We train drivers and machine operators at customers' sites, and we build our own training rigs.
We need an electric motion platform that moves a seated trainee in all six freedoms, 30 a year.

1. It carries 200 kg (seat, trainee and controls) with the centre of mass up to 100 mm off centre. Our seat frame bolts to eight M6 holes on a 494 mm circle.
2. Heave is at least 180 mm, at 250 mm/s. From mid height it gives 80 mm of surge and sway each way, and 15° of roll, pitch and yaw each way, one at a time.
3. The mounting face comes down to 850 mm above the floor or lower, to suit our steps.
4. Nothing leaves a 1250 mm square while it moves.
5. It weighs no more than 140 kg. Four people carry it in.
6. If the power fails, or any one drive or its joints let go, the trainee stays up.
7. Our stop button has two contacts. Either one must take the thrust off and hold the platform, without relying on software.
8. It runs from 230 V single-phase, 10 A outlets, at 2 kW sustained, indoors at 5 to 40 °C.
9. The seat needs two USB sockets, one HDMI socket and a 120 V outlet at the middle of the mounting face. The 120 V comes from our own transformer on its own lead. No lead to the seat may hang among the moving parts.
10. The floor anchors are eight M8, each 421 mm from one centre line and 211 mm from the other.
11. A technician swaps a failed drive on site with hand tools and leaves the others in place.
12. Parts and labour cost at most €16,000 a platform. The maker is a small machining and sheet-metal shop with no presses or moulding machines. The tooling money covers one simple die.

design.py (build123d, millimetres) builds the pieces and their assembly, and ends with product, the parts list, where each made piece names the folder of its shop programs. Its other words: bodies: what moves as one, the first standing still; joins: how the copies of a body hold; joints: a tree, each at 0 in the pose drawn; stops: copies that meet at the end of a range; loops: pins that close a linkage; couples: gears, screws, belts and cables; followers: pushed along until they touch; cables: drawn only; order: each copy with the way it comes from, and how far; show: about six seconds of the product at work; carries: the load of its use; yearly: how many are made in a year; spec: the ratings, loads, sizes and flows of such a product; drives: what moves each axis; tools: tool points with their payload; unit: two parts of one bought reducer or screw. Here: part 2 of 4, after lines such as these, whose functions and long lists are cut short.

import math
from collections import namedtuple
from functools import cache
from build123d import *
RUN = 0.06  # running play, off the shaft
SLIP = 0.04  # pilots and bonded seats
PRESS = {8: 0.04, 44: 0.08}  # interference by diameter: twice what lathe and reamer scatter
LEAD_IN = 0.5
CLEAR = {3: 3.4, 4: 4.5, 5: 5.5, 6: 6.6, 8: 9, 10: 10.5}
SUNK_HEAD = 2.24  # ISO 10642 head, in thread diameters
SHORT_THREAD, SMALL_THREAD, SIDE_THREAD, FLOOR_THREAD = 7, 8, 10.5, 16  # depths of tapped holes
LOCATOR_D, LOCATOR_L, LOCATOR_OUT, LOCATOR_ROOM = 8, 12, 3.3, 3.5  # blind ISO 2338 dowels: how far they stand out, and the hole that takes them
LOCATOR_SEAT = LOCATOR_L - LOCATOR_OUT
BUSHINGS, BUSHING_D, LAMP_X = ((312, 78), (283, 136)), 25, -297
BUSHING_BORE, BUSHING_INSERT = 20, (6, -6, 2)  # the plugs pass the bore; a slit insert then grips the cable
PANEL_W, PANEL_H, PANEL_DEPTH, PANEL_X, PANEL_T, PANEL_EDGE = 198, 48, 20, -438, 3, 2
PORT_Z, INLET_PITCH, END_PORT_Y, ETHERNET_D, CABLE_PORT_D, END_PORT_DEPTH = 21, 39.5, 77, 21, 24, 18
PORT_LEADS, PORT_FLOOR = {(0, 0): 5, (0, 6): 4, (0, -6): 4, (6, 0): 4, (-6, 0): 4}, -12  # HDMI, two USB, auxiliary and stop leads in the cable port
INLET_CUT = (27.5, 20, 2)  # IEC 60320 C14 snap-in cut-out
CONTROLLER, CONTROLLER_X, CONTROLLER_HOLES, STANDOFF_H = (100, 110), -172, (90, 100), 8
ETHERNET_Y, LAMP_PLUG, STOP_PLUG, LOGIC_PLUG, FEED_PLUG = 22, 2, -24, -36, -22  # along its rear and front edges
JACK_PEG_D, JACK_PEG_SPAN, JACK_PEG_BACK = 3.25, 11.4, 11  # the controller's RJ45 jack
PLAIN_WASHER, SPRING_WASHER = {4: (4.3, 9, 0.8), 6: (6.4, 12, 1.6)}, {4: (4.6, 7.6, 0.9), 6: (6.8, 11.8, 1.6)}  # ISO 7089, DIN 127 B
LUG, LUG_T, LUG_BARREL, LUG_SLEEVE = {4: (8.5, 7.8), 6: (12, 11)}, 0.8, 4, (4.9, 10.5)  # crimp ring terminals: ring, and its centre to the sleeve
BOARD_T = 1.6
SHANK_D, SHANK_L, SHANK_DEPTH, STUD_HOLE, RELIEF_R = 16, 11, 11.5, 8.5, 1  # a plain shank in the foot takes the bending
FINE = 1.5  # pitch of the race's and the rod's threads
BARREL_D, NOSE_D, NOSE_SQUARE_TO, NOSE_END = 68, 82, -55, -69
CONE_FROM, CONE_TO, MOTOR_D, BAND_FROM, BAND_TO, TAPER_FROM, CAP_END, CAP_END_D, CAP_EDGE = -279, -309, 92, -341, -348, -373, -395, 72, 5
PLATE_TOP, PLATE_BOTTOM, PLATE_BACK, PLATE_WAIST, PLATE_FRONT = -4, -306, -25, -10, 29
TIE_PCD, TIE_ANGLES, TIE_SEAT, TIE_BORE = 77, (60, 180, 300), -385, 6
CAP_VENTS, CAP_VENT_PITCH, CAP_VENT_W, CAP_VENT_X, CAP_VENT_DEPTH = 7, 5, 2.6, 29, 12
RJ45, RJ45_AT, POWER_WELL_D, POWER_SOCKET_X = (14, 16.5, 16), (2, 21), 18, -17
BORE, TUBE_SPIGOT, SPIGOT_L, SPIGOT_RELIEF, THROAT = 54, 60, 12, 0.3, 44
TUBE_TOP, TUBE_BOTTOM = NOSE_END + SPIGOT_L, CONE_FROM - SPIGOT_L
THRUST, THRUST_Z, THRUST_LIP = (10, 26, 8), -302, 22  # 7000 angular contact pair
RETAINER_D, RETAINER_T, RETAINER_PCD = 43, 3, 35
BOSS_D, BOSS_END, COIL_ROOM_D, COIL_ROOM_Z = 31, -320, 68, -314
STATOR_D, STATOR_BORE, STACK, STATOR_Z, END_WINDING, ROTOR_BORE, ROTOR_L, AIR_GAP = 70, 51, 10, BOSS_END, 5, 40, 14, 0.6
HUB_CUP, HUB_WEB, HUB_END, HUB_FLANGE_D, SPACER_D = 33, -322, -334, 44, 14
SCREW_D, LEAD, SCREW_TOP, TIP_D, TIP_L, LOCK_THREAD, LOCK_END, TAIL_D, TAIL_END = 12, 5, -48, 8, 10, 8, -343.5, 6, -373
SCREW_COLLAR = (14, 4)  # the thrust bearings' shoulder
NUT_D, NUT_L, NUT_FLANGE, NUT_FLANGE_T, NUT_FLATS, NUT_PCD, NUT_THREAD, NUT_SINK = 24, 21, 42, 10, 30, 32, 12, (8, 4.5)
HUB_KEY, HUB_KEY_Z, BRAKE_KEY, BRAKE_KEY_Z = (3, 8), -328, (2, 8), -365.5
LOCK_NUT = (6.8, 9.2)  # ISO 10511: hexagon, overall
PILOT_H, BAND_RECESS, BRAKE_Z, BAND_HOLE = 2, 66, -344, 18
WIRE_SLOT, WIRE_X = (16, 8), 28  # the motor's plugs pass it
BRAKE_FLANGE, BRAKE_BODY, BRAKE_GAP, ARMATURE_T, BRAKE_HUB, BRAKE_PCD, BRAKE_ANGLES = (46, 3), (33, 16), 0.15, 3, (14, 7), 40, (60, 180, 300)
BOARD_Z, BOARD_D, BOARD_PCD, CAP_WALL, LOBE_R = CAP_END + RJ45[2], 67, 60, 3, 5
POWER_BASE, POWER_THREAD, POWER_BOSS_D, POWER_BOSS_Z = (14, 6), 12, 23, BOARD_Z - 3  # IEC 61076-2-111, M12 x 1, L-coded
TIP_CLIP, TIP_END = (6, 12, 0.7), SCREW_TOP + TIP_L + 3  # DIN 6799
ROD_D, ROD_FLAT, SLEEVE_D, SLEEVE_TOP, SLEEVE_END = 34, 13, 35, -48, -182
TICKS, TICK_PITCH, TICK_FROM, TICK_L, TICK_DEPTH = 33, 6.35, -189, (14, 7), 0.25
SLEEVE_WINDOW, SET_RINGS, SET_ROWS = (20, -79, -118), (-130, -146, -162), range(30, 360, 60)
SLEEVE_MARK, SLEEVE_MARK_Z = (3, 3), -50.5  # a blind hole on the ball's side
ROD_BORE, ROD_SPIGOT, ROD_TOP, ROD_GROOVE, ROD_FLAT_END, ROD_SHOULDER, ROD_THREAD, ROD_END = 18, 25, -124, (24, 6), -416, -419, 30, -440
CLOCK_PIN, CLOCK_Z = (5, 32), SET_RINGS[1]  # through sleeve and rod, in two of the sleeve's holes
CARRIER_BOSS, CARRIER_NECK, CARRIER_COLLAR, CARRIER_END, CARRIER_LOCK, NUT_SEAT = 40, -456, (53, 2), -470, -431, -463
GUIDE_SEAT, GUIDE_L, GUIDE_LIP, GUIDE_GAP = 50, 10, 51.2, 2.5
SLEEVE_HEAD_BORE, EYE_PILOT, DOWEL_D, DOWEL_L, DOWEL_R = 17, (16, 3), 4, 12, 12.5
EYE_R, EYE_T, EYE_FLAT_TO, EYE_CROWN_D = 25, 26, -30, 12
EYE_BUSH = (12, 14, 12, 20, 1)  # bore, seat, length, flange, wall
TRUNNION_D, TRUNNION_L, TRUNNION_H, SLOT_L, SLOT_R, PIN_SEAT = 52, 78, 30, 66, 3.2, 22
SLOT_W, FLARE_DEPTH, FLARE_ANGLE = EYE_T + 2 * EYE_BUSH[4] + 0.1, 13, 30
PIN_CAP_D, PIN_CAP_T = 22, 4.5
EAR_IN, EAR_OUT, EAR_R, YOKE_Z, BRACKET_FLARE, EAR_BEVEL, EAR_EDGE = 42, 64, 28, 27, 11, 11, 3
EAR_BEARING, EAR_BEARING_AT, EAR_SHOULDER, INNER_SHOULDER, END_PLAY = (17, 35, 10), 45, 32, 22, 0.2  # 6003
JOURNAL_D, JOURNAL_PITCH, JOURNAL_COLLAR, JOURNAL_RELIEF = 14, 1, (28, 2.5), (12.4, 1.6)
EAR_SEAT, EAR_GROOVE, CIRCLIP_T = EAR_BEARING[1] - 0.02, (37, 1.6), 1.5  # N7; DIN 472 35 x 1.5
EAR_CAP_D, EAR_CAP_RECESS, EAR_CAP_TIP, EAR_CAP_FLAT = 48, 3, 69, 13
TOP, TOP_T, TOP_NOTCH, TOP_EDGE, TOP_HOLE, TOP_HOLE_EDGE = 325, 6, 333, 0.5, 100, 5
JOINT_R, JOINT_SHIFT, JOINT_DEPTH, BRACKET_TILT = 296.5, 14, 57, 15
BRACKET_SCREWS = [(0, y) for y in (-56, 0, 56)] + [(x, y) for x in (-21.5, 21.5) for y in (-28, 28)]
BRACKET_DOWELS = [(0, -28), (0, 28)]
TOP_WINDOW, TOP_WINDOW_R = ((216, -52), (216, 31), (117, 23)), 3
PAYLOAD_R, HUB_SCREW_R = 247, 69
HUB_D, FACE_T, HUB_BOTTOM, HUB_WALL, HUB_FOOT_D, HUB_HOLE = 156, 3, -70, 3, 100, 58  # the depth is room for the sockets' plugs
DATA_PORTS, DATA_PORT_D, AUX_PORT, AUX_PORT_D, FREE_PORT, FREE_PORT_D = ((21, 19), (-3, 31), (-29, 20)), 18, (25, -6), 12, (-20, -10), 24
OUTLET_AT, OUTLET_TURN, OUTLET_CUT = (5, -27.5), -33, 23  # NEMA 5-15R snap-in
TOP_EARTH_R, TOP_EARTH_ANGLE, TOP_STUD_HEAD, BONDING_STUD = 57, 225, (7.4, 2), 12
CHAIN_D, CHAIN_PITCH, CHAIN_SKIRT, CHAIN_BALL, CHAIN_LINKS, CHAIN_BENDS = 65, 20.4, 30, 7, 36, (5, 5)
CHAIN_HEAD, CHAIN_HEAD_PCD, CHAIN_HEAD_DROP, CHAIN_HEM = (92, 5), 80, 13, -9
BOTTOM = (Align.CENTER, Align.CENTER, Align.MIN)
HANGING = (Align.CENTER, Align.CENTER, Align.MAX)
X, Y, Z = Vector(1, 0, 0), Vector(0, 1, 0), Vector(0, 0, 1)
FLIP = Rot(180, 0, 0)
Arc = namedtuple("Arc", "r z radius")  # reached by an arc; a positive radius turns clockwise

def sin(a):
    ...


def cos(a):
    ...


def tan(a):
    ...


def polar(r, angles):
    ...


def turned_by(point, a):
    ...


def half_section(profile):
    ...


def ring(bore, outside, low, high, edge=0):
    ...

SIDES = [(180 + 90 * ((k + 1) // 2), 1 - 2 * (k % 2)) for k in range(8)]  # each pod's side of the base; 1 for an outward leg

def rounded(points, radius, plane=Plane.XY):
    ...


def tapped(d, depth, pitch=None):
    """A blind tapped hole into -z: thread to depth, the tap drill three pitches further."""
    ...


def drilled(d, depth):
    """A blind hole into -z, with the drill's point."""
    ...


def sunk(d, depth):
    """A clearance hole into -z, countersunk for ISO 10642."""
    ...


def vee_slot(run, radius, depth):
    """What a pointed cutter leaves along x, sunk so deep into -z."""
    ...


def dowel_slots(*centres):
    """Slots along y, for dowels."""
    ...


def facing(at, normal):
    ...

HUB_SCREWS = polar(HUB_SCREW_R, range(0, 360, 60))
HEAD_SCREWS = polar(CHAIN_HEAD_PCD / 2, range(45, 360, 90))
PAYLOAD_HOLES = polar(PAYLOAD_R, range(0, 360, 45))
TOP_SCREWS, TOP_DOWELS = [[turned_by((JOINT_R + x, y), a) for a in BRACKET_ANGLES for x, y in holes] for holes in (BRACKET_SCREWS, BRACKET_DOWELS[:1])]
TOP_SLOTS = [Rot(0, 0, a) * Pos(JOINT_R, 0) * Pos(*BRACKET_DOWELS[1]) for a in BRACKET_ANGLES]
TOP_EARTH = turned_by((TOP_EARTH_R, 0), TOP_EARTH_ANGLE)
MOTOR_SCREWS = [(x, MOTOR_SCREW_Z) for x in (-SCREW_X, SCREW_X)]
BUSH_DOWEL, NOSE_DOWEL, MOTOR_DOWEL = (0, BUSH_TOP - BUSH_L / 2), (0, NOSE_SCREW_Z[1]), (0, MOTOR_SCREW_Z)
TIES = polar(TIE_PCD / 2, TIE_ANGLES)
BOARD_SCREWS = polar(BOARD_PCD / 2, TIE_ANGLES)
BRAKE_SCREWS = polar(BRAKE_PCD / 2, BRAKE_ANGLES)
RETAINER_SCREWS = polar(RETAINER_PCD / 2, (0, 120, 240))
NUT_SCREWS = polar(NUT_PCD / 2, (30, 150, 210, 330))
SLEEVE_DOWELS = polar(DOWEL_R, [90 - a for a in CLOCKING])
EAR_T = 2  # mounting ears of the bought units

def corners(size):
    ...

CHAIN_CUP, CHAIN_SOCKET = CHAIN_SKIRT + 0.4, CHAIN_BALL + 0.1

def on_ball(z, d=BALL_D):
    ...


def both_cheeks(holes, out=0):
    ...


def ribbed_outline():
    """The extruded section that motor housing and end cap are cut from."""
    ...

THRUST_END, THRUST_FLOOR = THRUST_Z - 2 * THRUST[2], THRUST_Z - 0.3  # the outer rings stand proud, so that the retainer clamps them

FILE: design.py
MOTOR_PROFILE = [
    (TUBE_SPIGOT / 2, CONE_FROM, LEAD_IN), (BARREL_D / 2 - 0.1, CONE_FROM), (MOTOR_D / 2 + 0.4, CONE_TO - 1), (MOTOR_D / 2 + 0.4, BAND_FROM), (STATOR_D / 2, BAND_FROM, LEAD_IN), (STATOR_D / 2, STATOR_Z),
    (COIL_ROOM_D / 2, STATOR_Z), (COIL_ROOM_D / 2, COIL_ROOM_Z), (BOSS_D / 2, COIL_ROOM_Z), (BOSS_D / 2, BOSS_END), (THRUST_LIP / 2, BOSS_END), (THRUST_LIP / 2, THRUST_END),
    (THRUST[1] / 2, THRUST_END), (THRUST[1] / 2, THRUST_FLOOR, LEAD_IN), (THROAT / 2, THRUST_FLOOR), (THROAT / 2, TUBE_BOTTOM, LEAD_IN), (TUBE_SPIGOT / 2, TUBE_BOTTOM)]
MOTOR_FLAT_TO = PLATE_BOTTOM - 0.2


def make_motor_housing():
    with BuildPart() as housing:
        with BuildSketch(Plane.XY.offset(BAND_FROM)):
            Polygon(*ribbed_outline(), align=None)
        extrude(amount=CONE_FROM - BAND_FROM)
        revolve(half_section(MOTOR_PROFILE), Axis.Z, mode=Mode.INTERSECT)
        with Locations(*[(0, s * (BARREL_D / 2 + 10), MOTOR_FLAT_TO) for s in (-1, 1)]):
            Box(MOTOR_D, 20, 40, align=BOTTOM, mode=Mode.SUBTRACT)
        with Locations(*both_cheeks(MOTOR_SCREWS)):
            add(tapped(5, SIDE_THREAD), mode=Mode.SUBTRACT)
        with Locations(*both_cheeks([MOTOR_DOWEL])):
            Hole(LOCATOR_D / 2, LOCATOR_SEAT)
        with Locations(*[Pos(*p, BAND_FROM) * FLIP for p in TIES]):
            add(tapped(3, SMALL_THREAD), mode=Mode.SUBTRACT)
        with Locations(*[(*p, THRUST_FLOOR) for p in RETAINER_SCREWS]):
            add(tapped(3, SMALL_THREAD), mode=Mode.SUBTRACT)
    return housing.part


RETAINER_PROFILE = ring(THRUST_LIP, RETAINER_D, 0, RETAINER_T, 0.3)


def make_bearing_retainer():
    with BuildPart() as retainer:
        revolve(half_section(RETAINER_PROFILE), Axis.Z)
        with Locations(*[(*p, RETAINER_T) for p in RETAINER_SCREWS]):
            add(sunk(3, RETAINER_T), mode=Mode.SUBTRACT)
    return retainer.part


PILOT = STATOR_D - RUN
BAND_PROFILE = [
    (BAND_HOLE / 2, BAND_FROM + PILOT_H), (PILOT / 2, BAND_FROM + PILOT_H, LEAD_IN), (PILOT / 2, BAND_FROM), (MOTOR_D / 2, BAND_FROM, 0.3), (MOTOR_D / 2, BAND_TO, 0.3), (PILOT / 2, BAND_TO),
    (PILOT / 2, BAND_TO - PILOT_H, LEAD_IN), (BAND_RECESS / 2, BAND_TO - PILOT_H), (BAND_RECESS / 2, BRAKE_Z), (BAND_HOLE / 2, BRAKE_Z)]


def wire_slot(grow=0):
    with BuildSketch() as slot:
        with Locations((WIRE_X, 0)):
            SlotOverall(WIRE_SLOT[0] + 2 * grow, WIRE_SLOT[1] + 2 * grow, rotation=90)
    return slot.sketch


def make_brake_plate():
    """The red band: it closes the motor, carries the brake and centres the end cap."""
    with BuildPart() as plate:
        revolve(half_section(BAND_PROFILE), Axis.Z)
        for d, holes in ((CLEAR[3], TIES), (3, BRAKE_SCREWS)):
            with Locations(*[(*p, BAND_FROM) for p in holes]):
                Hole(d / 2)
        extrude(wire_slot(), BRAKE_Z, mode=Mode.SUBTRACT)
    return plate.part


CAP_PROFILE = [
    (STATOR_D / 2, BAND_TO, LEAD_IN), (MOTOR_D / 2 + 0.4, BAND_TO), (MOTOR_D / 2 + 0.4, TAPER_FROM), (CAP_END_D / 2 + CAP_EDGE, CAP_END + CAP_EDGE - 1), Arc(CAP_END_D / 2, CAP_END, CAP_EDGE + 0.2),
    (0, CAP_END), (0, BOARD_Z), (STATOR_D / 2, BOARD_Z)]


CAP_ROOM_D, CAP_ROOM_R = STATOR_D - 1, 4.2


def cap_room(boss=False):
    """The room under the board, between the three lobes that carry it and, lower down, round the power socket's boss"""
    with BuildSketch() as room:
        Circle(CAP_ROOM_D / 2)
        with Locations(*polar(BOARD_PCD / 2 + 1, TIE_ANGLES)):
            Circle(LOBE_R, mode=Mode.SUBTRACT)
        if boss:
            with Locations((POWER_SOCKET_X - POWER_BOSS_D, 0)):
                SlotCenterToCenter(2 * POWER_BOSS_D, POWER_BOSS_D, mode=Mode.SUBTRACT)
        fillet([v for v in room.vertices() if Vector(v).length > CAP_ROOM_D / 2 - 0.01 and abs(v.Y) > 1], CAP_ROOM_R)
    return room.sketch


CAP_VENT_Y = [(k - (CAP_VENTS - 1) / 2) * CAP_VENT_PITCH for k in range(CAP_VENTS)]
RJ45_PLACES = [(RJ45_AT[0], s * RJ45_AT[1]) for s in (-1, 1)]


def cap_windows():
    with BuildSketch(Plane.XY.offset(CAP_END)) as windows:
        with Locations(*RJ45_PLACES):
            RectangleRounded(RJ45[0] + 1, RJ45[1] + 1, 1.6)
    return windows.sketch


POWER_WELL_DEPTH, POWER_SEAT_D = BOARD_Z - POWER_BASE[1] - CAP_END, POWER_BASE[0] + 0.2  # the well takes the plug's coupling nut


def make_end_cap():
    with BuildPart() as cap:
        with BuildSketch(Plane.XY.offset(CAP_END)):
            Polygon(*ribbed_outline(), align=None)
        extrude(amount=BAND_TO - CAP_END)
        revolve(half_section(CAP_PROFILE), Axis.Z, mode=Mode.INTERSECT)
        for boss, floor in ((False, POWER_BOSS_Z), (True, CAP_END + CAP_WALL)):
            extrude(Pos(0, 0, BOARD_Z) * cap_room(boss), floor - BOARD_Z, mode=Mode.SUBTRACT)
        extrude(cap_windows(), CAP_WALL, mode=Mode.SUBTRACT)
        with Locations(Pos(POWER_SOCKET_X, 0, CAP_END) * FLIP):
            CounterBoreHole(POWER_SEAT_D / 2, POWER_WELL_D / 2, POWER_WELL_DEPTH, BOARD_Z - CAP_END)
        with BuildSketch(Plane.XY.offset(CAP_END)):
            with Locations(*[(CAP_VENT_X + 15, y) for y in CAP_VENT_Y]):
                SlotOverall(30, CAP_VENT_W)
        extrude(amount=CAP_VENT_DEPTH, mode=Mode.SUBTRACT)
        with BuildSketch(Plane.XY.offset(CAP_END)):
            with Locations(*[Rot(0, 0, a) * Pos(TIE_PCD / 2 + TIE_BORE, 0) for a in TIE_ANGLES]):
                SlotOverall(3 * TIE_BORE, TIE_BORE)
        extrude(amount=TIE_SEAT - CAP_END, mode=Mode.SUBTRACT)
        with Locations(*[(*p, BAND_TO) for p in TIES]):
            Hole(CLEAR[3] / 2)
        with Locations(*[(*p, BOARD_Z) for p in BOARD_SCREWS]):
            add(tapped(3, SHORT_THREAD), mode=Mode.SUBTRACT)
    return cap.part


def make_drive_board():
    with BuildPart() as board:
        with BuildSketch():
            Circle(BOARD_D / 2)
            with Locations(*BOARD_SCREWS):
                Circle(1.6, mode=Mode.SUBTRACT)
        extrude(amount=BOARD_T)
    return board.part


def make_controller_board():
    with BuildPart() as board:
        with BuildSketch():
            Rectangle(*CONTROLLER)
            with Locations(*corners(CONTROLLER_HOLES)):
                Circle(1.6, mode=Mode.SUBTRACT)
            with Locations(*[(JACK_PEG_BACK - CONTROLLER[0] / 2, ETHERNET_Y + y) for y, _ in ears(JACK_PEG_SPAN)]):
                Circle(JACK_PEG_D / 2, mode=Mode.SUBTRACT)
        extrude(amount=BOARD_T)
    return board.part


# ================================================================ actuator, turning part
ROTOR_TOP = STATOR_Z + (ROTOR_L - STACK) / 2
HUB_PROFILE = [
    (HUB_CUP / 2, ROTOR_TOP, 0.3), ((ROTOR_BORE - SLIP) / 2, ROTOR_TOP, LEAD_IN), ((ROTOR_BORE - SLIP) / 2, ROTOR_TOP - ROTOR_L), (HUB_FLANGE_D / 2, ROTOR_TOP - ROTOR_L),
    (HUB_FLANGE_D / 2, HUB_END, 0.3), (THRUST[0] / 2, HUB_END, 0.3), (THRUST[0] / 2, HUB_WEB, 0.3), (HUB_CUP / 2, HUB_WEB)]
HUB_KEYWAY = THRUST[0] / 2 + 1.4  # DIN 6885, 3 x 3
SPACER_PROFILE = ring(THRUST[0] + 0.1, SPACER_D, HUB_WEB, THRUST_END, 0.3)
TIP_BUSH_PROFILE = ring(TIP_D - PRESS[TIP_D], ROD_BORE - 0.3, SCREW_TOP, SCREW_TOP + TIP_L, 0.8)


def make_rotor_hub():
    with BuildPart() as hub:
        revolve(half_section(HUB_PROFILE), Axis.Z)
        with Locations((HUB_KEYWAY / 2, 0, HUB_END)):
            Box(HUB_KEYWAY, HUB_KEY[0], HUB_WEB - HUB_END, align=BOTTOM, mode=Mode.SUBTRACT)
    return hub.part


def make_bearing_spacer():
    with BuildPart() as spacer:
        revolve(half_section(SPACER_PROFILE), Axis.Z)
    return spacer.part


def make_tip_bush():
    with BuildPart() as bush:
        revolve(half_section(TIP_BUSH_PROFILE), Axis.Z)
    return bush.part


# ================================================================ rod
ROD_R, SPIGOT_R, ROD_RELIEF = (ROD_D - RUN) / 2, (ROD_SPIGOT - SLIP) / 2, (27.7, 3)
ROD_PROFILE = [
    (ROD_BORE / 2, ROD_TOP, LEAD_IN), (SPIGOT_R, ROD_TOP, 1),
    *[p for z in SET_RINGS for p in ((SPIGOT_R, z + ROD_GROOVE[1] / 2), (ROD_GROOVE[0] / 2, z + ROD_GROOVE[1] / 2), (ROD_GROOVE[0] / 2, z - ROD_GROOVE[1] / 2), (SPIGOT_R, z - ROD_GROOVE[1] / 2))],
    (SPIGOT_R, SLEEVE_END), (ROD_R, SLEEVE_END, LEAD_IN), (ROD_R, ROD_SHOULDER, 0.3), (ROD_RELIEF[0] / 2 + RELIEF_R, ROD_SHOULDER), Arc(ROD_RELIEF[0] / 2, ROD_SHOULDER - RELIEF_R, -RELIEF_R),
    (ROD_RELIEF[0] / 2, ROD_SHOULDER - ROD_RELIEF[1] + RELIEF_R), Arc(ROD_RELIEF[0] / 2 + RELIEF_R, ROD_SHOULDER - ROD_RELIEF[1], -RELIEF_R),
    (ROD_THREAD / 2, ROD_SHOULDER - ROD_RELIEF[1]), (ROD_THREAD / 2, ROD_END, 1), (ROD_BORE / 2, ROD_END, 1)]
ROD_FLAT_AT = ROD_FLAT - RUN / 2
TICK_MARKS = [(TICK_FROM - k * TICK_PITCH, TICK_L[k % 4 > 0]) for k in range(TICKS)]  # quarter inches of stroke


def make_rod():
    with BuildPart() as rod:
        revolve(half_section(ROD_PROFILE), Axis.Z)
        with Locations((-ROD_FLAT_AT, 0, ROD_FLAT_END)):
            Box(ROD_D, ROD_D, -ROD_FLAT_END, align=(Align.MAX, Align.CENTER, Align.MIN), mode=Mode.SUBTRACT)
        with Locations(facing((0, 0, CLOCK_Z), Y)):
            Hole(CLOCK_PIN[0] / 2)
        for length in TICK_L:
            with Locations(*[Location(Plane((-ROD_FLAT_AT - TICK_DEPTH, 0, z), Y, -X)) for z, tick in TICK_MARKS if tick == length]):
                add(vee_slot(length, 2 * TICK_DEPTH, 2 * TICK_DEPTH), mode=Mode.SUBTRACT)
    return rod.part


GUIDE_TOP, CARRIER_THREAD_END, NUT_POCKET = CARRIER_NECK - CARRIER_COLLAR[1], NUT_SEAT + NUT_L, NUT_FLANGE + 0.5
CARRIER_RELIEF_R, CARRIER_RELIEF_TOP, CARRIER_RELIEF_END = ROD_THREAD / 2 + 0.3, CARRIER_THREAD_END + ROD_RELIEF[1], CARRIER_THREAD_END + 0.5
AIR_HOLES, AIR_HOLE = polar(18.5, (90, 270)), (5, 12)  # let the barrel's air past the guide ring, and take the pin spanner: 80 N m
CARRIER_PROFILE = [
    (ROD_THREAD / 2, ROD_SHOULDER), (CARRIER_BOSS / 2, ROD_SHOULDER, LEAD_IN), (CARRIER_BOSS / 2, CARRIER_NECK), (CARRIER_COLLAR[0] / 2, CARRIER_NECK, LEAD_IN), (CARRIER_COLLAR[0] / 2, GUIDE_TOP),
    (GUIDE_SEAT / 2, GUIDE_TOP), (GUIDE_SEAT / 2, GUIDE_TOP - GUIDE_L), (GUIDE_LIP / 2, GUIDE_TOP - GUIDE_L), (GUIDE_LIP / 2, CARRIER_END, 1), (NUT_POCKET / 2, CARRIER_END, LEAD_IN),
    (NUT_POCKET / 2, NUT_SEAT), (NUT_D / 2, NUT_SEAT, LEAD_IN), (NUT_D / 2, CARRIER_THREAD_END),
    ((ROD_THREAD - FINE) / 2, CARRIER_THREAD_END), ((ROD_THREAD - FINE) / 2, CARRIER_RELIEF_END),
    (CARRIER_RELIEF_R, CARRIER_RELIEF_END), (CARRIER_RELIEF_R, CARRIER_RELIEF_TOP), (ROD_THREAD / 2, CARRIER_RELIEF_TOP)]
GUIDE_PROFILE = ring(GUIDE_SEAT, BORE - RUN, GUIDE_TOP - GUIDE_L, GUIDE_TOP, 0.3)


def make_nut_carrier():
    with BuildPart() as carrier:
        revolve(half_section(CARRIER_PROFILE), Axis.Z)
        with Locations(*[Pos(*p, NUT_SEAT) * FLIP for p in NUT_SCREWS]):
            add(tapped(4, NUT_THREAD), mode=Mode.SUBTRACT)
        with Locations(*[Pos(*p, NUT_SEAT) * FLIP for p in AIR_HOLES]):
            add(drilled(*AIR_HOLE), mode=Mode.SUBTRACT)
        with Locations(facing((CARRIER_BOSS / 2, 0, CARRIER_LOCK), X)):
            Hole(2, 10)
    return carrier.part


def make_guide_ring():
    """Bronze-filled PTFE, sprung over the carrier's lip; its gap takes up what it grows when warm"""
    with BuildPart() as guide:
        revolve(half_section(GUIDE_PROFILE), Axis.Z)
        with Locations((0, BORE / 2, GUIDE_TOP - GUIDE_L / 2)):
            Box(GUIDE_GAP, GUIDE_L, 2 * GUIDE_L, mode=Mode.SUBTRACT)
    return guide.part


SOCKET_TOP, PILOT_FLOOR = ROD_TOP + 2, SLEEVE_TOP - EYE_PILOT[1] - 0.5
SLEEVE_PROFILE = [
    (EYE_PILOT[0] / 2, SLEEVE_TOP, LEAD_IN), (SLEEVE_D / 2, SLEEVE_TOP, 0.3), (SLEEVE_D / 2, SLEEVE_END, LEAD_IN), (ROD_SPIGOT / 2, SLEEVE_END, LEAD_IN), (ROD_SPIGOT / 2, SOCKET_TOP),
    (SLEEVE_HEAD_BORE / 2, SOCKET_TOP), (SLEEVE_HEAD_BORE / 2, SLEEVE_WINDOW[1]), (CLEAR[10] / 2, SLEEVE_WINDOW[1]), (CLEAR[10] / 2, PILOT_FLOOR), (EYE_PILOT[0] / 2, PILOT_FLOOR)]
SET_SCREWS = [(a, z) for a in SET_ROWS for z in SET_RINGS if a % 180 != 90 or z != CLOCK_Z]
SET_SCREW_PLACES = [Rot(0, 0, a) * facing((ROD_GROOVE[0] / 2 + 5, 0, z), X) for a, z in SET_SCREWS]
SLEEVE_WINDOW_R, SLEEVE_WINDOW_FLOOR = 2.6, -3


def sleeve_window():
    width, top, bottom = SLEEVE_WINDOW
    with BuildSketch(Plane.XZ.offset(-SLEEVE_WINDOW_FLOOR)) as window:
        with Locations((0, (top + bottom) / 2 - 0.25)):
            RectangleRounded(width, top - bottom - 0.5, SLEEVE_WINDOW_R)
    return window.sketch


def make_rod_sleeve():
    with BuildPart() as sleeve:
        revolve(half_section(SLEEVE_PROFILE), Axis.Z)
        extrude(sleeve_window(), SLEEVE_D, -Y, mode=Mode.SUBTRACT)
        with Locations(*SET_SCREW_PLACES):
            Cylinder(2.5, 12, mode=Mode.SUBTRACT)
        with Locations(facing((0, 0, CLOCK_Z), Y)):
            Hole(CLOCK_PIN[0] / 2)
        with Locations(facing((SLEEVE_D / 2, 0, SLEEVE_MARK_Z), X)):
            add(drilled(*SLEEVE_MARK), mode=Mode.SUBTRACT)
        with Locations(*[(*p, SLEEVE_TOP) for p in SLEEVE_DOWELS]):
            Hole(DOWEL_D / 2, DOWEL_L / 2 + 1)  # one for the outward legs, one for the inward
    return sleeve.part


# ================================================================ universal joint; x is the eye's pin, y the trunnion's axis
EYE_TANGENT = math.degrees(math.acos(EYE_R / math.hypot(SLEEVE_D / 2, SLEEVE_TOP)) - math.atan2(-SLEEVE_TOP, SLEEVE_D / 2))
EYE_CROWN, EYE_END = on_ball(EYE_CROWN_D / 2, 2 * EYE_R), SLEEVE_TOP - EYE_PILOT[1]
EYE_PROFILE = [(0, EYE_CROWN), (EYE_CROWN_D / 2, EYE_CROWN), Arc(EYE_R * cos(EYE_TANGENT), EYE_R * sin(EYE_TANGENT), EYE_R), (SLEEVE_D / 2, SLEEVE_TOP),
               ((EYE_PILOT[0] - SLIP) / 2, SLEEVE_TOP), ((EYE_PILOT[0] - SLIP) / 2, EYE_END, LEAD_IN), (0, EYE_END)]
EYE_CHEEK = [(EYE_T / 2, EYE_R + 1), (EYE_T / 2, EYE_FLAT_TO), (SLEEVE_D / 2 + 0.2, SLEEVE_TOP)]
EYE_THREAD = 24


def make_rod_eye():
    with BuildPart() as eye:
        revolve(half_section(EYE_PROFILE), Axis.Z)
        with BuildSketch(Plane.XZ):
            Polygon(*EYE_CHEEK, (EYE_R + 1, SLEEVE_TOP), (EYE_R + 1, EYE_R + 1), align=None)
            mirror(about=Plane.YZ)
        extrude(amount=EYE_R + 1, both=True, mode=Mode.SUBTRACT)
        with Locations(*[facing((s * EYE_T / 2, 0, 0), s * X) for s in (-1, 1)]):
            CounterSinkHole(EYE_BUSH[1] / 2, EYE_BUSH[1] / 2 + LEAD_IN, EYE_T, 90)
        with Locations(Pos(0, 0, EYE_END) * FLIP):
            add(tapped(10, EYE_THREAD), mode=Mode.SUBTRACT)
        with Locations(Pos(0, DOWEL_R, SLEEVE_TOP) * FLIP):
            Hole(DOWEL_D / 2, DOWEL_L / 2 + 1)
    return eye.part


TRUNNION_END = EAR_IN - END_PLAY
TRUNNION_PROFILE = [(JOURNAL_D / 2, TRUNNION_END, LEAD_IN), (JOURNAL_COLLAR[0] / 2, TRUNNION_END), (JOURNAL_COLLAR[0] / 2, TRUNNION_L / 2), (TRUNNION_D / 2, TRUNNION_L / 2, 1)]
TRUNNION_PROFILE += [(p[0], -p[1], *p[2:]) for p in reversed(TRUNNION_PROFILE)]
FLARE_R = FLARE_DEPTH * tan(FLARE_ANGLE)
FLARE_RUN, FLARE_AT = SLOT_W / 2 - FLARE_R + 2.5, SLOT_L / 2 - 0.3
UPRIGHT = Rot(90, 0, 0)  # the trunnion is turned about its own z; this lays that along the joint's y


def trunnion_slot():
    with BuildSketch(Plane.XZ) as slot:
        RectangleRounded(SLOT_W, SLOT_L, SLOT_R)
    return slot.sketch


def make_trunnion():
    """Turned about z; y is up in the joint."""
    with BuildPart() as trunnion:
        revolve(half_section(TRUNNION_PROFILE), Axis.Z)
        Box(TRUNNION_D + 2, TRUNNION_H, 2 * EAR_IN, mode=Mode.INTERSECT)
        extrude(trunnion_slot(), TRUNNION_H, both=True, mode=Mode.SUBTRACT)
        with Locations(*[Location(Plane((0, -TRUNNION_H / 2, end * FLARE_AT), X, -Y)) for end in (-1, 1)]):
            add(vee_slot(2 * FLARE_RUN, FLARE_R, FLARE_DEPTH), mode=Mode.SUBTRACT)  # the slot flares below, for the eye's swing
        with Locations(*[facing((s * PIN_SEAT, 0, 0), s * X) for s in (-1, 1)]):
            Cylinder(PIN_CAP_D / 2 + 0.5, 5, align=BOTTOM, mode=Mode.SUBTRACT)
            CounterSinkHole(EYE_BUSH[0] / 2, EYE_BUSH[0] / 2 + LEAD_IN, PIN_SEAT, 90)
    return trunnion.part


PIN_END, PIN_THREAD = PIN_SEAT - 0.1, 13
PIN_PROFILE = ring(0, EYE_BUSH[0] - 0.03, -PIN_END, PIN_END, 0.8)

PIN_CAP_PROFILE = [(SUNK_HEAD * 2.5, PIN_CAP_T), (PIN_CAP_D / 2, PIN_CAP_T, LEAD_IN), (PIN_CAP_D / 2, 0), (CLEAR[5] / 2, 0), (CLEAR[5] / 2, PIN_CAP_T + CLEAR[5] / 2 - SUNK_HEAD * 2.5)]


def make_cross_pin():
    with BuildPart() as pin:
        revolve(half_section(PIN_PROFILE), Axis.Z)
        with Locations(Pos(0, 0, PIN_END), Pos(0, 0, -PIN_END) * FLIP):
            add(tapped(5, PIN_THREAD), mode=Mode.SUBTRACT)
    return pin.part


def make_pin_cap():
    with BuildPart() as cap:
        revolve(half_section(PIN_CAP_PROFILE), Axis.Z)
    return cap.part


EAR_BEARING_END = EAR_BEARING_AT + EAR_BEARING[2]
JOURNAL_END, JOURNAL_THREAD, JOURNAL_TIP, JOURNAL_FACE = EAR_BEARING_END + 1.5, 9.5, SLOT_L / 2 + 1, TRUNNION_END + JOURNAL_COLLAR[1]
JOURNAL_PROFILE = [
    (0, JOURNAL_END), (EAR_BEARING[0] / 2, JOURNAL_END, LEAD_IN), (EAR_BEARING[0] / 2, EAR_BEARING_AT), (INNER_SHOULDER / 2, EAR_BEARING_AT), (INNER_SHOULDER / 2, JOURNAL_FACE),
    (JOURNAL_COLLAR[0] / 2, JOURNAL_FACE, 0.3), (JOURNAL_COLLAR[0] / 2, TRUNNION_END), (JOURNAL_RELIEF[0] / 2, TRUNNION_END), (JOURNAL_RELIEF[0] / 2, TRUNNION_END - JOURNAL_RELIEF[1]),
    (JOURNAL_D / 2, TRUNNION_END - JOURNAL_RELIEF[1]), (JOURNAL_D / 2, JOURNAL_TIP, 0.7), (0, JOURNAL_TIP)]
JOURNAL_PINS, JOURNAL_PIN = polar(11.5, (0, 180)), 3
EAR_CAP_BACK = EAR_OUT - EAR_CAP_RECESS + 0.5
EAR_CAP_PROFILE = [
    (SUNK_HEAD * 2.5, EAR_CAP_TIP), (EAR_CAP_FLAT / 2, EAR_CAP_TIP), (EAR_CAP_D / 2, EAR_OUT + 0.5), (EAR_CAP_D / 2, EAR_CAP_BACK, 0.3), (INNER_SHOULDER / 2, EAR_CAP_BACK), (INNER_SHOULDER / 2, EAR_BEARING_END),
    (EAR_BEARING[0] / 2 + 0.05, EAR_BEARING_END, 0.3), (EAR_BEARING[0] / 2 + 0.05, JOURNAL_END + 0.5), (CLEAR[5] / 2, JOURNAL_END + 0.5), (CLEAR[5] / 2, EAR_CAP_TIP + CLEAR[5] / 2 - SUNK_HEAD * 2.5)]


def make_journal():
    """Screwed into the trunnion through the ear with a pin spanner, to 25 N m: the clamped collar carries the bending"""
    with BuildPart() as journal:
        revolve(half_section(JOURNAL_PROFILE), Axis.Z)
        with Locations((0, 0, JOURNAL_END)):
            add(tapped(5, JOURNAL_THREAD), mode=Mode.SUBTRACT)
        with Locations(*[(*p, EAR_BEARING_AT) for p in JOURNAL_PINS]):
            Hole(JOURNAL_PIN / 2)
    return journal.part


def make_bearing_cap():
    with BuildPart() as cap:
        revolve(half_section(EAR_CAP_PROFILE), Axis.Z)
    return cap.part


BRACKET_TOP = Rot(BRACKET_TILT, 0, 0) * Pos(0, JOINT_SHIFT, JOINT_DEPTH - TOP_T)  # the plate's underside, as the bracket sees it


def under_plate(y):
    return (JOINT_DEPTH - TOP_T) / cos(BRACKET_TILT) + y * tan(BRACKET_TILT)


BRACKET_OUTLINE = [(-EAR_OUT, -EAR_R), (EAR_OUT, -EAR_R), (EAR_OUT, YOKE_Z), (EAR_OUT + BRACKET_FLARE, under_plate(EAR_OUT + BRACKET_FLARE)), (-EAR_OUT, under_plate(-EAR_OUT))]
BRACKET_THREAD, EAR_GROOVE_END = 11, EAR_BEARING_END + EAR_GROOVE[1]


def make_bracket():
    with BuildPart() as bracket:
        with BuildSketch(Plane.YZ):
            Polygon(*BRACKET_OUTLINE, align=None)
        extrude(amount=EAR_R, both=True)
        with BuildSketch(Plane.XZ):
            Circle(EAR_R)
            Rectangle(2 * EAR_R, 100, align=(Align.CENTER, Align.MIN))
        extrude(amount=100, both=True, mode=Mode.INTERSECT)
        fillet([e for e in bracket.edges() if abs((e @ 0.5).Y) > EAR_OUT - 0.01 and abs((e @ 0).Z - (e @ 1).Z) + (e.geom_type == GeomType.CIRCLE) > 0.1], EAR_EDGE)
        with BuildSketch(Plane.YZ):  # the fork; its ears are bevelled for the rod's swing
            Polygon((0, YOKE_Z), (0, -EAR_R - 1), (EAR_IN + EAR_BEVEL + 1, -EAR_R - 1), (EAR_IN, EAR_BEVEL - EAR_R), (EAR_IN, YOKE_Z), align=None)
            mirror(about=Plane.YZ)
        extrude(amount=EAR_R + 1, both=True, mode=Mode.SUBTRACT)
        seat = [(0, EAR_OUT + 1), (EAR_CAP_D / 2 + 0.5, EAR_OUT + 1), (EAR_CAP_D / 2 + 0.5, EAR_OUT - EAR_CAP_RECESS), (EAR_SEAT / 2, EAR_OUT - EAR_CAP_RECESS, LEAD_IN),
                (EAR_SEAT / 2, EAR_GROOVE_END), (EAR_GROOVE[0] / 2, EAR_GROOVE_END), (EAR_GROOVE[0] / 2, EAR_BEARING_END), (EAR_SEAT / 2, EAR_BEARING_END),
                (EAR_SEAT / 2, EAR_BEARING_AT), (EAR_SHOULDER / 2, EAR_BEARING_AT), (EAR_SHOULDER / 2, 0), (0, 0)]
        with Locations(*[facing((0, 0, 0), s * Y) for s in (-1, 1)]):
            add(revolve(half_section(seat), Axis.Z, mode=Mode.PRIVATE), mode=Mode.SUBTRACT)
        with Locations(*[BRACKET_TOP * Pos(*p) for p in BRACKET_SCREWS]):
            add(tapped(5, BRACKET_THREAD), mode=Mode.SUBTRACT)
        with Locations(*[BRACKET_TOP * Pos(*p) for p in BRACKET_DOWELS]):
            Hole(LOCATOR_D / 2, LOCATOR_SEAT)
    return bracket.part


# ================================================================ top plate and hub
def make_top_plate():
    side = (TOP - TOP_NOTCH * cos(22.5)) / cos(22.5)  # along each flank of a notch
    notch = [(TOP_NOTCH + side * cos(45), -side * sin(45)), (TOP_NOTCH, 0), (TOP_NOTCH + side * cos(45), side * sin(45))]
    with BuildPart() as plate:
        with BuildSketch(Plane.XY.offset(-TOP_T)):
            add(rounded([turned_by(p, a) for a in range(0, 360, 45) for p in notch], 2))
            for side, hand in SIDES:
                add(rounded([turned_by((x, hand * y), side + hand * 22.5) for x, y in TOP_WINDOW][::hand], TOP_WINDOW_R), mode=Mode.SUBTRACT)
        extrude(amount=TOP_T)
        chamfer(plate.edges().filter_by(Plane.XY), TOP_EDGE)
        with Locations(*PAYLOAD_HOLES):
            Hole(3)  # M6
        CounterSinkHole(TOP_HOLE / 2, TOP_HOLE / 2 + TOP_HOLE_EDGE, TOP_T, 90)
        for d, holes in ((5, TOP_SCREWS), (3, HUB_SCREWS)):
            with Locations(*holes):
                add(sunk(d, TOP_T), mode=Mode.SUBTRACT)
        for (d, depth), holes in (((LOCATOR_D, LOCATOR_ROOM), TOP_DOWELS), (TOP_STUD_HEAD, [TOP_EARTH])):
            with Locations(*[Pos(*p, -TOP_T) * FLIP for p in holes]):
                Hole(d / 2, depth)
        extrude(Pos(0, 0, -TOP_T) * dowel_slots(*TOP_SLOTS), LOCATOR_ROOM, mode=Mode.SUBTRACT)
    return plate.part


def make_port_plate():
    with BuildPart() as plate:
        with BuildSketch():
            Circle(HUB_D / 2)
            for d, holes in ((DATA_PORT_D, DATA_PORTS), (AUX_PORT_D, [AUX_PORT]), (FREE_PORT_D, [FREE_PORT]), (CLEAR[3], HUB_SCREWS)):
                with Locations(*holes):
                    Circle(d / 2, mode=Mode.SUBTRACT)
            with Locations(OUTLET_AT):
                RectangleRounded(OUTLET_CUT, OUTLET_CUT, 1, rotation=OUTLET_TURN, mode=Mode.SUBTRACT)
            with Locations(TOP_EARTH):
                Circle(CLEAR[4] / 2, mode=Mode.SUBTRACT)  # for the top plate's earth stud
        extrude(amount=FACE_T)
    return plate.part


HUB_TOP, HUB_RIM = -TOP_T - FACE_T, 9


def make_hub_bowl():
    round_r, rim, inner = (HUB_D - HUB_FOOT_D) / 2, HUB_SCREW_R - 5, HUB_D / 2 - HUB_WALL
    with BuildPart() as bowl:
        revolve(half_section([
            (rim, HUB_TOP), (HUB_D / 2, HUB_TOP), (HUB_D / 2, HUB_BOTTOM + round_r), Arc(HUB_FOOT_D / 2, HUB_BOTTOM, round_r), (HUB_HOLE / 2, HUB_BOTTOM),
            (HUB_HOLE / 2, HUB_BOTTOM + HUB_WALL), (HUB_FOOT_D / 2, HUB_BOTTOM + HUB_WALL), Arc(inner, HUB_BOTTOM + round_r, HUB_WALL - round_r),
            (inner, HUB_TOP - HUB_RIM - HUB_WALL - inner + rim), (rim, HUB_TOP - HUB_RIM - HUB_WALL)]), Axis.Z)
        with Locations(*[(*p, HUB_TOP) for p in HUB_SCREWS]):
            Hole(2, HUB_RIM)  # for inserts
        with Locations(*[(*p, HUB_BOTTOM) for p in HEAD_SCREWS]):
            Hole(CLEAR[4] / 2)
    return bowl.part


# ================================================================ bought parts
SOCKET_AF = {3: 2.5, 4: 3, 5: 4, 6: 5, 8: 6, 10: 8}
CAP_HEAD = {3: 5.5, 4: 7, 5: 8.5, 10: 16}
BUTTON_HEAD = {3: 5.7, 4: 7.6, 6: 10.5, 8: 14}
SMALL_SOCKET_AF = {3: 2, 4: 2.5, 5: 3, 6: 4, 8: 5}


def socket_screw(head, d, length, top, af, depth):
    with BuildPart() as screw:
        revolve(half_section([(0, top), *head, (d / 2, -length, 0.12 * d), (0, -length)]), Axis.Z)
        with BuildSketch(Plane.XY.offset(top)):
            RegularPolygon(af / 2, 6, major_radius=False)
        extrude(amount=-depth, mode=Mode.SUBTRACT)
    return screw.part


def make_cap_screw(d, length):
    return socket_screw([(CAP_HEAD[d] / 2, d, 0.08 * d), (CAP_HEAD[d] / 2, 0), (d / 2, 0)], d, length, d, SOCKET_AF[d], 0.55 * d)


def make_sunk_screw(d, length):
    return socket_screw([(SUNK_HEAD * d / 2, 0), (d / 2, (1 - SUNK_HEAD) * d / 2)], d, length, 0, SMALL_SOCKET_AF[d], 0.44 * d)


def make_button_screw(d, length):
    r, high = BUTTON_HEAD[d] / 2, 0.55 * d
    return socket_screw([(0.42 * d, high), Arc(r, 0.15 * high, 0.9 * d), (r, 0), (d / 2, 0)], d, length, high, SMALL_SOCKET_AF[d], 0.35 * d)


def make_set_screw(d, length):
    return socket_screw([(d / 2, 0)], d, length, 0, d / 2, 0.39 * length)


def make_hex_nut(d, af, high):
    with BuildPart() as nut:
        with BuildSketch():
            RegularPolygon(af / 2, 6, major_radius=False)
            Circle(d / 2, mode=Mode.SUBTRACT)
        extrude(amount=high)
    return nut.part


def make_lock_nut():
    """M8, for the ball screw and for the ball stud."""
    with BuildPart() as nut:
        add(make_hex_nut(LOCK_THREAD, 13, LOCK_NUT[0]))
        revolve(half_section([(LOCK_THREAD / 2, LOCK_NUT[0]), (LOCK_THREAD / 2, LOCK_NUT[1]), (5.2, LOCK_NUT[1]), (6.1, LOCK_NUT[1] - 0.9), (6.1, LOCK_NUT[0])]), Axis.Z)  # the nylon ring's collar
    return nut.part


def make_round(profile):
    with BuildPart() as piece:
        revolve(half_section(profile), Axis.Z)
    return piece.part


def make_washer(size):
    return make_round(ring(*size[:2], 0, size[2]))


def make_spring_washer(d):
    bore, outside, thick = SPRING_WASHER[d]
    with BuildPart() as washer:
        revolve(half_section(ring(bore, outside, 0, thick)), Axis.Z)
        with Locations(Pos(0, outside / 2, thick / 2) * Rot(0, 30, 0)):
            Box(0.3, outside / 2, 4 * thick, mode=Mode.SUBTRACT)
    return washer.part


def make_lug(d):
    """The ring lies on z = 0; the wire leaves along x."""
    across, neck = LUG[d]
    with BuildPart() as lug:
        with BuildSketch():
            Circle(across / 2)
            Rectangle(neck + 1, 0.85 * LUG_BARREL, align=(Align.MIN, Align.CENTER))
            Circle(PLAIN_WASHER[d][0] / 2, mode=Mode.SUBTRACT)
        extrude(amount=LUG_T)
        with BuildSketch(Plane.YZ.offset(neck)):
            with Locations((0, LUG_BARREL / 2)):
                Circle(LUG_SLEEVE[0] / 2)
                Circle(LUG_BARREL / 2 - LUG_T, mode=Mode.SUBTRACT)
        extrude(amount=LUG_SLEEVE[1])
    return lug.part


def make_e_clip(size):
    with BuildPart() as clip:
        with BuildSketch():
            Circle(size[1] / 2)
            Circle(size[0] / 2, mode=Mode.SUBTRACT)
            Rectangle(size[1], 0.88 * size[0], align=(Align.MIN, Align.CENTER), mode=Mode.SUBTRACT)
        extrude(amount=size[2])
    return clip.part


def make_circlip():
    """Sprung into its groove; it thins toward its lugs."""
    outer, back, lug, gap = EAR_GROOVE[0] / 2, 3.4, 5.4, 6.8
    with BuildPart() as clip:
        with BuildSketch():
            Circle(outer)
            with Locations((0, -0.2 * back)):
                Circle(outer - 0.8 * back, mode=Mode.SUBTRACT)
            with PolarLocations(outer - lug / 2 - 0.1, 2, -112, 88):
                Circle(lug / 2 - 0.1)
                Circle(1.25, mode=Mode.SUBTRACT)
            Rectangle(gap, 2 * outer, align=(Align.CENTER, Align.MAX), mode=Mode.SUBTRACT)
        extrude(amount=CIRCLIP_T)
    return clip.part


def race_split(size):
    return size[0] + 0.32 * (size[1] - size[0])


def make_inner_ring(size):
    return make_round(ring(size[0], race_split(size), 0, size[2]))


def make_outer_ring(size):
    seal, lip = race_split(size) / 2 + 0.05, size[1] / 2 - 0.16 * (size[1] - size[0])
    return make_round([(seal, size[2] - 0.3), (lip, size[2] - 0.3), (lip, size[2]), (size[1] / 2, size[2]), (size[1] / 2, 0), (lip, 0), (lip, 0.3), (seal, 0.3)])


def make_key(size):
    """DIN 6885 A, standing on z = 0, along x."""
    with BuildPart() as key:
        with BuildSketch():
            SlotOverall(size[1], size[0])
        extrude(amount=size[0])
    return key.part


HUB_KEY_PLACE = Location(Plane((THRUST[0] / 2 - 1.8, 0, HUB_KEY_Z), Z, X))
BRAKE_KEY_PLACE = Location(Plane((TAIL_D / 2 - 1.2, 0, BRAKE_KEY_Z), Z, X))


def make_ball_screw():
    groove = SCREW_TOP + TIP_L, SCREW_TOP + TIP_L + TIP_CLIP[2] + 0.05
    with BuildPart() as screw:
        revolve(half_section([
            (0, TIP_END), (TIP_D / 2, TIP_END, LEAD_IN), (TIP_D / 2, groove[1]), (TIP_CLIP[0] / 2, groove[1]), (TIP_CLIP[0] / 2, groove[0]), (TIP_D / 2, groove[0]),
            (TIP_D / 2, SCREW_TOP), (SCREW_D / 2, SCREW_TOP), (SCREW_D / 2, THRUST_Z + SCREW_COLLAR[1]),
            (SCREW_COLLAR[0] / 2, THRUST_Z + SCREW_COLLAR[1], LEAD_IN), (SCREW_COLLAR[0] / 2, THRUST_Z), (THRUST[0] / 2, THRUST_Z),
            (THRUST[0] / 2, HUB_END + 0.5, 0.3), (LOCK_THREAD / 2, HUB_END + 0.5), (LOCK_THREAD / 2, LOCK_END, LEAD_IN), (TAIL_D / 2, LOCK_END), (TAIL_D / 2, TAIL_END, 0.3), (0, TAIL_END)]), Axis.Z)
        for place, size in ((HUB_KEY_PLACE, HUB_KEY), (BRAKE_KEY_PLACE, BRAKE_KEY)):
            add(place * make_key(size), mode=Mode.SUBTRACT)
    return screw.part


def make_ball_nut():
    with BuildPart() as nut:
        revolve(half_section([(SCREW_D / 2, NUT_L), ((NUT_D - 0.02) / 2, NUT_L, LEAD_IN), ((NUT_D - 0.02) / 2, 0), (NUT_FLANGE / 2, 0), (NUT_FLANGE / 2, -NUT_FLANGE_T), (SCREW_D / 2, -NUT_FLANGE_T)]), Axis.Z)
        Box(NUT_FLANGE, NUT_FLATS, 4 * NUT_L, mode=Mode.INTERSECT)
        with Locations(*[Pos(*p, -NUT_FLANGE_T) * FLIP for p in NUT_SCREWS]):
            CounterBoreHole(CLEAR[4] / 2, NUT_SINK[0] / 2 - 0.1, NUT_SINK[1], NUT_FLANGE_T)
    return nut.part


def make_stator():
    """Stack and both end windings; the Hall board lies on the lower one."""
    inner, outer, low = STATOR_BORE / 2 + 1.3, STATOR_D / 2 - 2, STATOR_Z - STACK
    with BuildPart() as stator:
        revolve(half_section([
            (inner, STATOR_Z + END_WINDING, 1.5), (outer, STATOR_Z + END_WINDING, 1.5), (outer, STATOR_Z), ((STATOR_D - SLIP) / 2, STATOR_Z), ((STATOR_D - SLIP) / 2, low), (outer, low),
            (outer, low - END_WINDING - 1.2, 1), (inner, low - END_WINDING - 1.2, 1), (inner, low), (STATOR_BORE / 2, low), (STATOR_BORE / 2, STATOR_Z), (inner, STATOR_Z)]), Axis.Z)
        with Locations((0, 0, STATOR_Z + END_WINDING)):
            with PolarLocations((inner + outer) / 2, 18):
                Box(outer - inner + 2, 1, 1.5 * END_WINDING, mode=Mode.SUBTRACT)
    return stator.part


def make_rotor():
    with BuildPart() as rotor:
        revolve(half_section(ring(ROTOR_BORE, STATOR_BORE - 2 * AIR_GAP, ROTOR_TOP - ROTOR_L, ROTOR_TOP)), Axis.Z)
        with Locations((0, 0, ROTOR_TOP - ROTOR_L / 2)):
            with PolarLocations(STATOR_BORE / 2 - AIR_GAP, 20):
                Box(5, 0.5, ROTOR_L, mode=Mode.SUBTRACT)
    return rotor.part


ARMATURE_TOP = BRAKE_Z - BRAKE_BODY[1] - BRAKE_GAP
BRAKE_SET_Z = ARMATURE_TOP - ARMATURE_T - BRAKE_HUB[1] / 2
BRAKE_SET = facing((-BRAKE_HUB[0] / 2, 0, BRAKE_SET_Z), -X)


def make_brake_body():
    """Magnet and coil on their flange; current cancels the magnet and lifts the brake."""
    with BuildPart() as body:
        for d, length in (BRAKE_FLANGE, BRAKE_BODY):
            revolve(half_section(ring(11, d, BRAKE_Z - length, BRAKE_Z)), Axis.Z)
        with Locations(*[(*p, BRAKE_Z) for p in BRAKE_SCREWS]):
            Hole(CLEAR[3] / 2)
    return body.part


def make_brake_armature():
    """Armature and hub; a set screw keeps the air gap where it is set."""
    length = ARMATURE_T + BRAKE_HUB[1]
    with BuildPart() as armature:
        for d, high in ((BRAKE_BODY[0], ARMATURE_T), (BRAKE_HUB[0], length)):
            revolve(half_section(ring(TAIL_D, d, ARMATURE_TOP - high, ARMATURE_TOP)), Axis.Z)
        with Locations((2, 0, ARMATURE_TOP)):
            Box(4, BRAKE_KEY[0], length, align=HANGING, mode=Mode.SUBTRACT)
        with Locations(BRAKE_SET):
            Hole(1.5, BRAKE_HUB[0] / 2)
    return armature.part


def make_lead_bush():
    """Slit, so that it goes round the leads after their plugs have passed; it snaps into the brake plate's slot."""
    top = BAND_FROM + PILOT_H
    with BuildPart() as bush:
        for grow, low, high in ((0.7, top, top + 0.8), (0, BRAKE_Z - 2, top), (0.35, BRAKE_Z - 1, BRAKE_Z - 0.1)):
            extrude(Pos(0, 0, low) * wire_slot(grow), high - low)
        extrude(wire_slot(-0.7), BAND_TO, mode=Mode.SUBTRACT)
        with Locations((WIRE_X - WIRE_SLOT[1] / 2, 0, BRAKE_Z)):
            Box(3, 0.3, 20, mode=Mode.SUBTRACT)
    return bush.part


def make_rj45_socket():
    """Upright, hanging from the board at z = 0."""
    with BuildPart() as socket:
        with BuildSketch():
            RectangleRounded(*RJ45[:2], 1)
        extrude(amount=-RJ45[2])
        with BuildSketch(Plane.XY.offset(-RJ45[2])):
            with Locations((1.5, 0)):
                Rectangle(7, 11.8)
            with Locations((-3, 0)):
                Rectangle(4, 6)
        extrude(amount=13, mode=Mode.SUBTRACT)
        with Locations(*[(-4.6, s * 5.8, -RJ45[2]) for s in (-1, 1)]):
            Box(2.4, 2.8, 0.5, align=BOTTOM, mode=Mode.SUBTRACT)  # the windows of its two lamps
    return socket.part


def make_power_socket():
    """Male, hanging from the board at z = 0; the cap's boss holds its base."""
    base, high = POWER_BASE
    with BuildPart() as socket:
        revolve(half_section([(0, 0), (base / 2, 0), (base / 2, -high, LEAD_IN), (POWER_THREAD / 2, -high), (POWER_THREAD / 2, -RJ45[2], LEAD_IN), (5, -RJ45[2]), (5, -high), (0, -high)]), Axis.Z)
        with Locations((4.7, 0, -high)):
            Box(1.4, 1.6, 8, align=HANGING)  # key
        with Locations(*[(*p, -high) for p in corners((4.6, 4.6))]):
            Cylinder(0.75, 7, align=HANGING)
    return socket.part


def make_inlet():
    w, h, r = INLET_CUT
    with BuildPart() as inlet:
        with BuildSketch():
            RectangleRounded(31, 24, 2)
        extrude(amount=3)
        with BuildSketch():
            RectangleRounded(w - 0.4, h - 0.4, r + 0.3)
        extrude(amount=-16)
        with BuildSketch(Plane.XY.offset(3)):
            Polygon((-12.3, -8.3), (12.3, -8.3), (12.3, 3.3), (7.3, 8.3), (-7.3, 8.3), (-12.3, 3.3), align=None)
        extrude(amount=-16.5, mode=Mode.SUBTRACT)
        with Locations((-7, -2, -14), (7, -2, -14), (0, 2, -14)):
            Box(2, 4, 15.5, align=BOTTOM)
            Box(0.8, 6.3, 10, align=HANGING)
        with BuildSketch(Plane.XZ):
            Polygon((w / 2 - 0.5, -PANEL_T - 0.1), (w / 2 - 0.5, -PANEL_T - 7), (w / 2 + 0.6, -PANEL_T - 0.1), align=None)
            mirror(about=Plane.YZ)
        extrude(amount=4, both=True)
    return inlet.part


def make_round_socket(hole, flange, proud, deep, mouth):
    """A panel socket that snaps into a 3 mm plate, whose face is z = 0."""
    r = hole / 2 - 0.1
    with BuildPart() as socket:
        revolve(half_section([(0, proud), (flange * 0.36, proud, LEAD_IN), (flange * 0.36, proud / 2), (flange / 2, proud / 2, LEAD_IN), (flange / 2, 0), (r, 0), (r, -FACE_T - 0.1),
                              (r + 0.5, -FACE_T - 0.1), (r, -FACE_T - 4), (r, -deep), (0, -deep)]), Axis.Z)
        with Locations((0, 0, proud)):
            Box(*mouth, 12, align=HANGING, mode=Mode.SUBTRACT)
    return socket.part


def make_auxiliary_inlet():
    """The cable port: a sunk entry in two halves, which close round the leads behind their plugs and grip them."""
    r = CABLE_PORT_D / 2 - 0.1
    with BuildPart() as entry:
        revolve(half_section([(0, PORT_FLOOR), (r - 1.2, PORT_FLOOR), (r - 1.2, 0.6), (r + 1, 0.6), (r + 1, 0), (r, 0), (r, -PANEL_T - 0.1), (r + 0.5, -PANEL_T - 0.1), (r, -PANEL_T - 4),
                              (r, -END_PORT_DEPTH), (0, -END_PORT_DEPTH)]), Axis.Z)
        for place, d in PORT_LEADS.items():
            with Locations(place):
                Hole(d / 2)
    return entry.part


def make_outlet():
    side = OUTLET_CUT - 0.2
    with BuildPart() as outlet:
        with BuildSketch():
            RectangleRounded(27, 27, 1.5)
        extrude(amount=3)
        with BuildSketch():
            RectangleRounded(side, side, 1)
        extrude(amount=-20)
        with BuildSketch(Plane.XZ):
            Polygon((side / 2 - 0.5, -FACE_T - 0.1), (side / 2 - 0.5, -FACE_T - 7), (side / 2 + 0.6, -FACE_T - 0.1), align=None)
            mirror(about=Plane.YZ)
        extrude(amount=4, both=True)
        with BuildSketch(Plane.XY.offset(3)):
            with Locations((-4.5, -6.35), (-4.5, 6.35)):
                Rectangle(7.5, 2.2)
            with Locations((7.4, 0)):
                Circle(2.6)
        extrude(amount=-17, mode=Mode.SUBTRACT)
    return outlet.part


def make_bushing():
    bore = BUSHING_BORE / 2
    with BuildPart() as bushing:
        revolve(half_section([(bore, 13), (13.5, 13, LEAD_IN), (13.5, 3), (16, 3), (16, 0), (BUSHING_D / 2, 0), (BUSHING_D / 2, -8, LEAD_IN),
                              (bore - 1, -8), (bore - 1, BUSHING_INSERT[1]), (bore, BUSHING_INSERT[1])]), Axis.Z)
        with PolarLocations(16, 4, 45):
            Box(3, 4, 3, align=BOTTOM)
    return bushing.part


def make_bushing_insert():
    cable_d, low, high = BUSHING_INSERT
    with BuildPart() as insert:
        revolve(half_section(ring(cable_d, BUSHING_BORE, low, high)), Axis.Z)
        Box(BUSHING_BORE, 0.2, BUSHING_BORE, align=(Align.MIN, Align.CENTER, Align.CENTER), mode=Mode.SUBTRACT)
    return insert.part


def make_dowel(d, length):
    return make_round(ring(0, d, 0, length, d / 10))


def make_unit(size, span):
    """A cased electrical unit on two ears, with a terminal block at each end."""
    length, width, high = size
    body = length - 32
    with BuildPart() as unit:
        Box(length, width, EAR_T, align=BOTTOM)
        Box(body, width, high, align=BOTTOM)
        with Locations(*[(s * (body / 2 + 2.5), 0) for s in (-1, 1)]):
            Box(5, width - 26 if width > 60 else width - 8, 18, align=BOTTOM)
        with Locations(*ears(span)):
            Hole(CLEAR[4] / 2)
    return unit.part


def ears(span):
    return [(-span / 2, 0), (span / 2, 0)]


def make_standoff():
    with BuildPart() as standoff:
        with BuildSketch():
            RegularPolygon(2.75, 6, major_radius=False)
        extrude(amount=STANDOFF_H)
        Cylinder(1.5, 6, align=HANGING)
        with Locations((0, 0, STANDOFF_H)):
            Hole(1.5, 6)
    return standoff.part


def make_lamp():
    with BuildPart() as lamp:
        revolve(half_section([(0, 8.6), Arc(2.5, 6.1, 2.5), (2.5, 1), (2.9, 1), (2.9, 0), (0, 0)]), Axis.Z)
        with Locations((-1.25, 0), (1.25, 0)):
            Box(0.5, 0.5, 4, align=HANGING)
    return lamp.part


def make_chain_link(end=None):
    """A link of the round cable chain: a socket at z = 0, a ball one pitch up, three cable chambers and a skirt that turns in the cup below."""
    cup, skirt, wall, socket = CHAIN_CUP, 2 * CHAIN_SKIRT, 1.8, CHAIN_SOCKET
    waist, hem, rim = 7, CHAIN_HEM, 1.5
    top = CHAIN_HEAD_DROP if end == "head" else CHAIN_PITCH
    with BuildPart() as link:
        if end == "head":
            upper = [(HUB_HOLE / 2 - 3, top), (CHAIN_HEAD[0] / 2, top), (CHAIN_HEAD[0] / 2, top - CHAIN_HEAD[1]), (on_ball(waist, skirt), top - CHAIN_HEAD[1])]
        else:
            upper = [Arc(on_ball(rim, 2 * cup), top - rim, -cup), (CHAIN_D / 2, top - rim, 0.6), (CHAIN_D / 2, top - 5)]
        shell = [*upper, (on_ball(waist, skirt), waist), Arc(on_ball(hem, skirt), hem, CHAIN_SKIRT), (on_ball(hem, skirt - 2 * wall), hem), Arc(on_ball(waist, skirt - 2 * wall), waist, wall - CHAIN_SKIRT)]
        revolve(half_section(shell), Axis.Z)
        stem = [(0, top + CHAIN_BALL), Arc(3, top - on_ball(3, 2 * CHAIN_BALL), CHAIN_BALL), (3, 10)] if end != "head" else [(0, 10)]
        if end != "head":
            stem.insert(1, Arc(CHAIN_BALL, top, CHAIN_BALL))
        revolve(half_section([*stem, (6, 10), (9.5, 4), (9.5, -3), (on_ball(3, 2 * socket), -3), Arc(0, socket, -socket)]), Axis.Z)
        with PolarLocations((8.5 + CHAIN_SKIRT - 1) / 2, 3, 60):
            Box(CHAIN_SKIRT - 1 - 8.5, 2, 4)
        if end == "head":
            with Locations(*[(*p, top) for p in HEAD_SCREWS]):
                Hole(2)
        else:
            with Locations((0, 0, top)):
                with PolarLocations(CHAIN_D / 2, 6):
                    Box(3, 3, 11, align=HANGING, mode=Mode.SUBTRACT)  # the splits that cables are pressed in through
    return link.part


# ================================================================ kinematics
Leg = namedtuple("Leg", "hand base pod body rod eye trunnion bracket reach")


def platform_at(x, y, z, roll, pitch, yaw):
    return Pos(x, y, z) * Rot(0, 0, yaw) * Rot(0, pitch, 0) * Rot(roll, 0, 0)
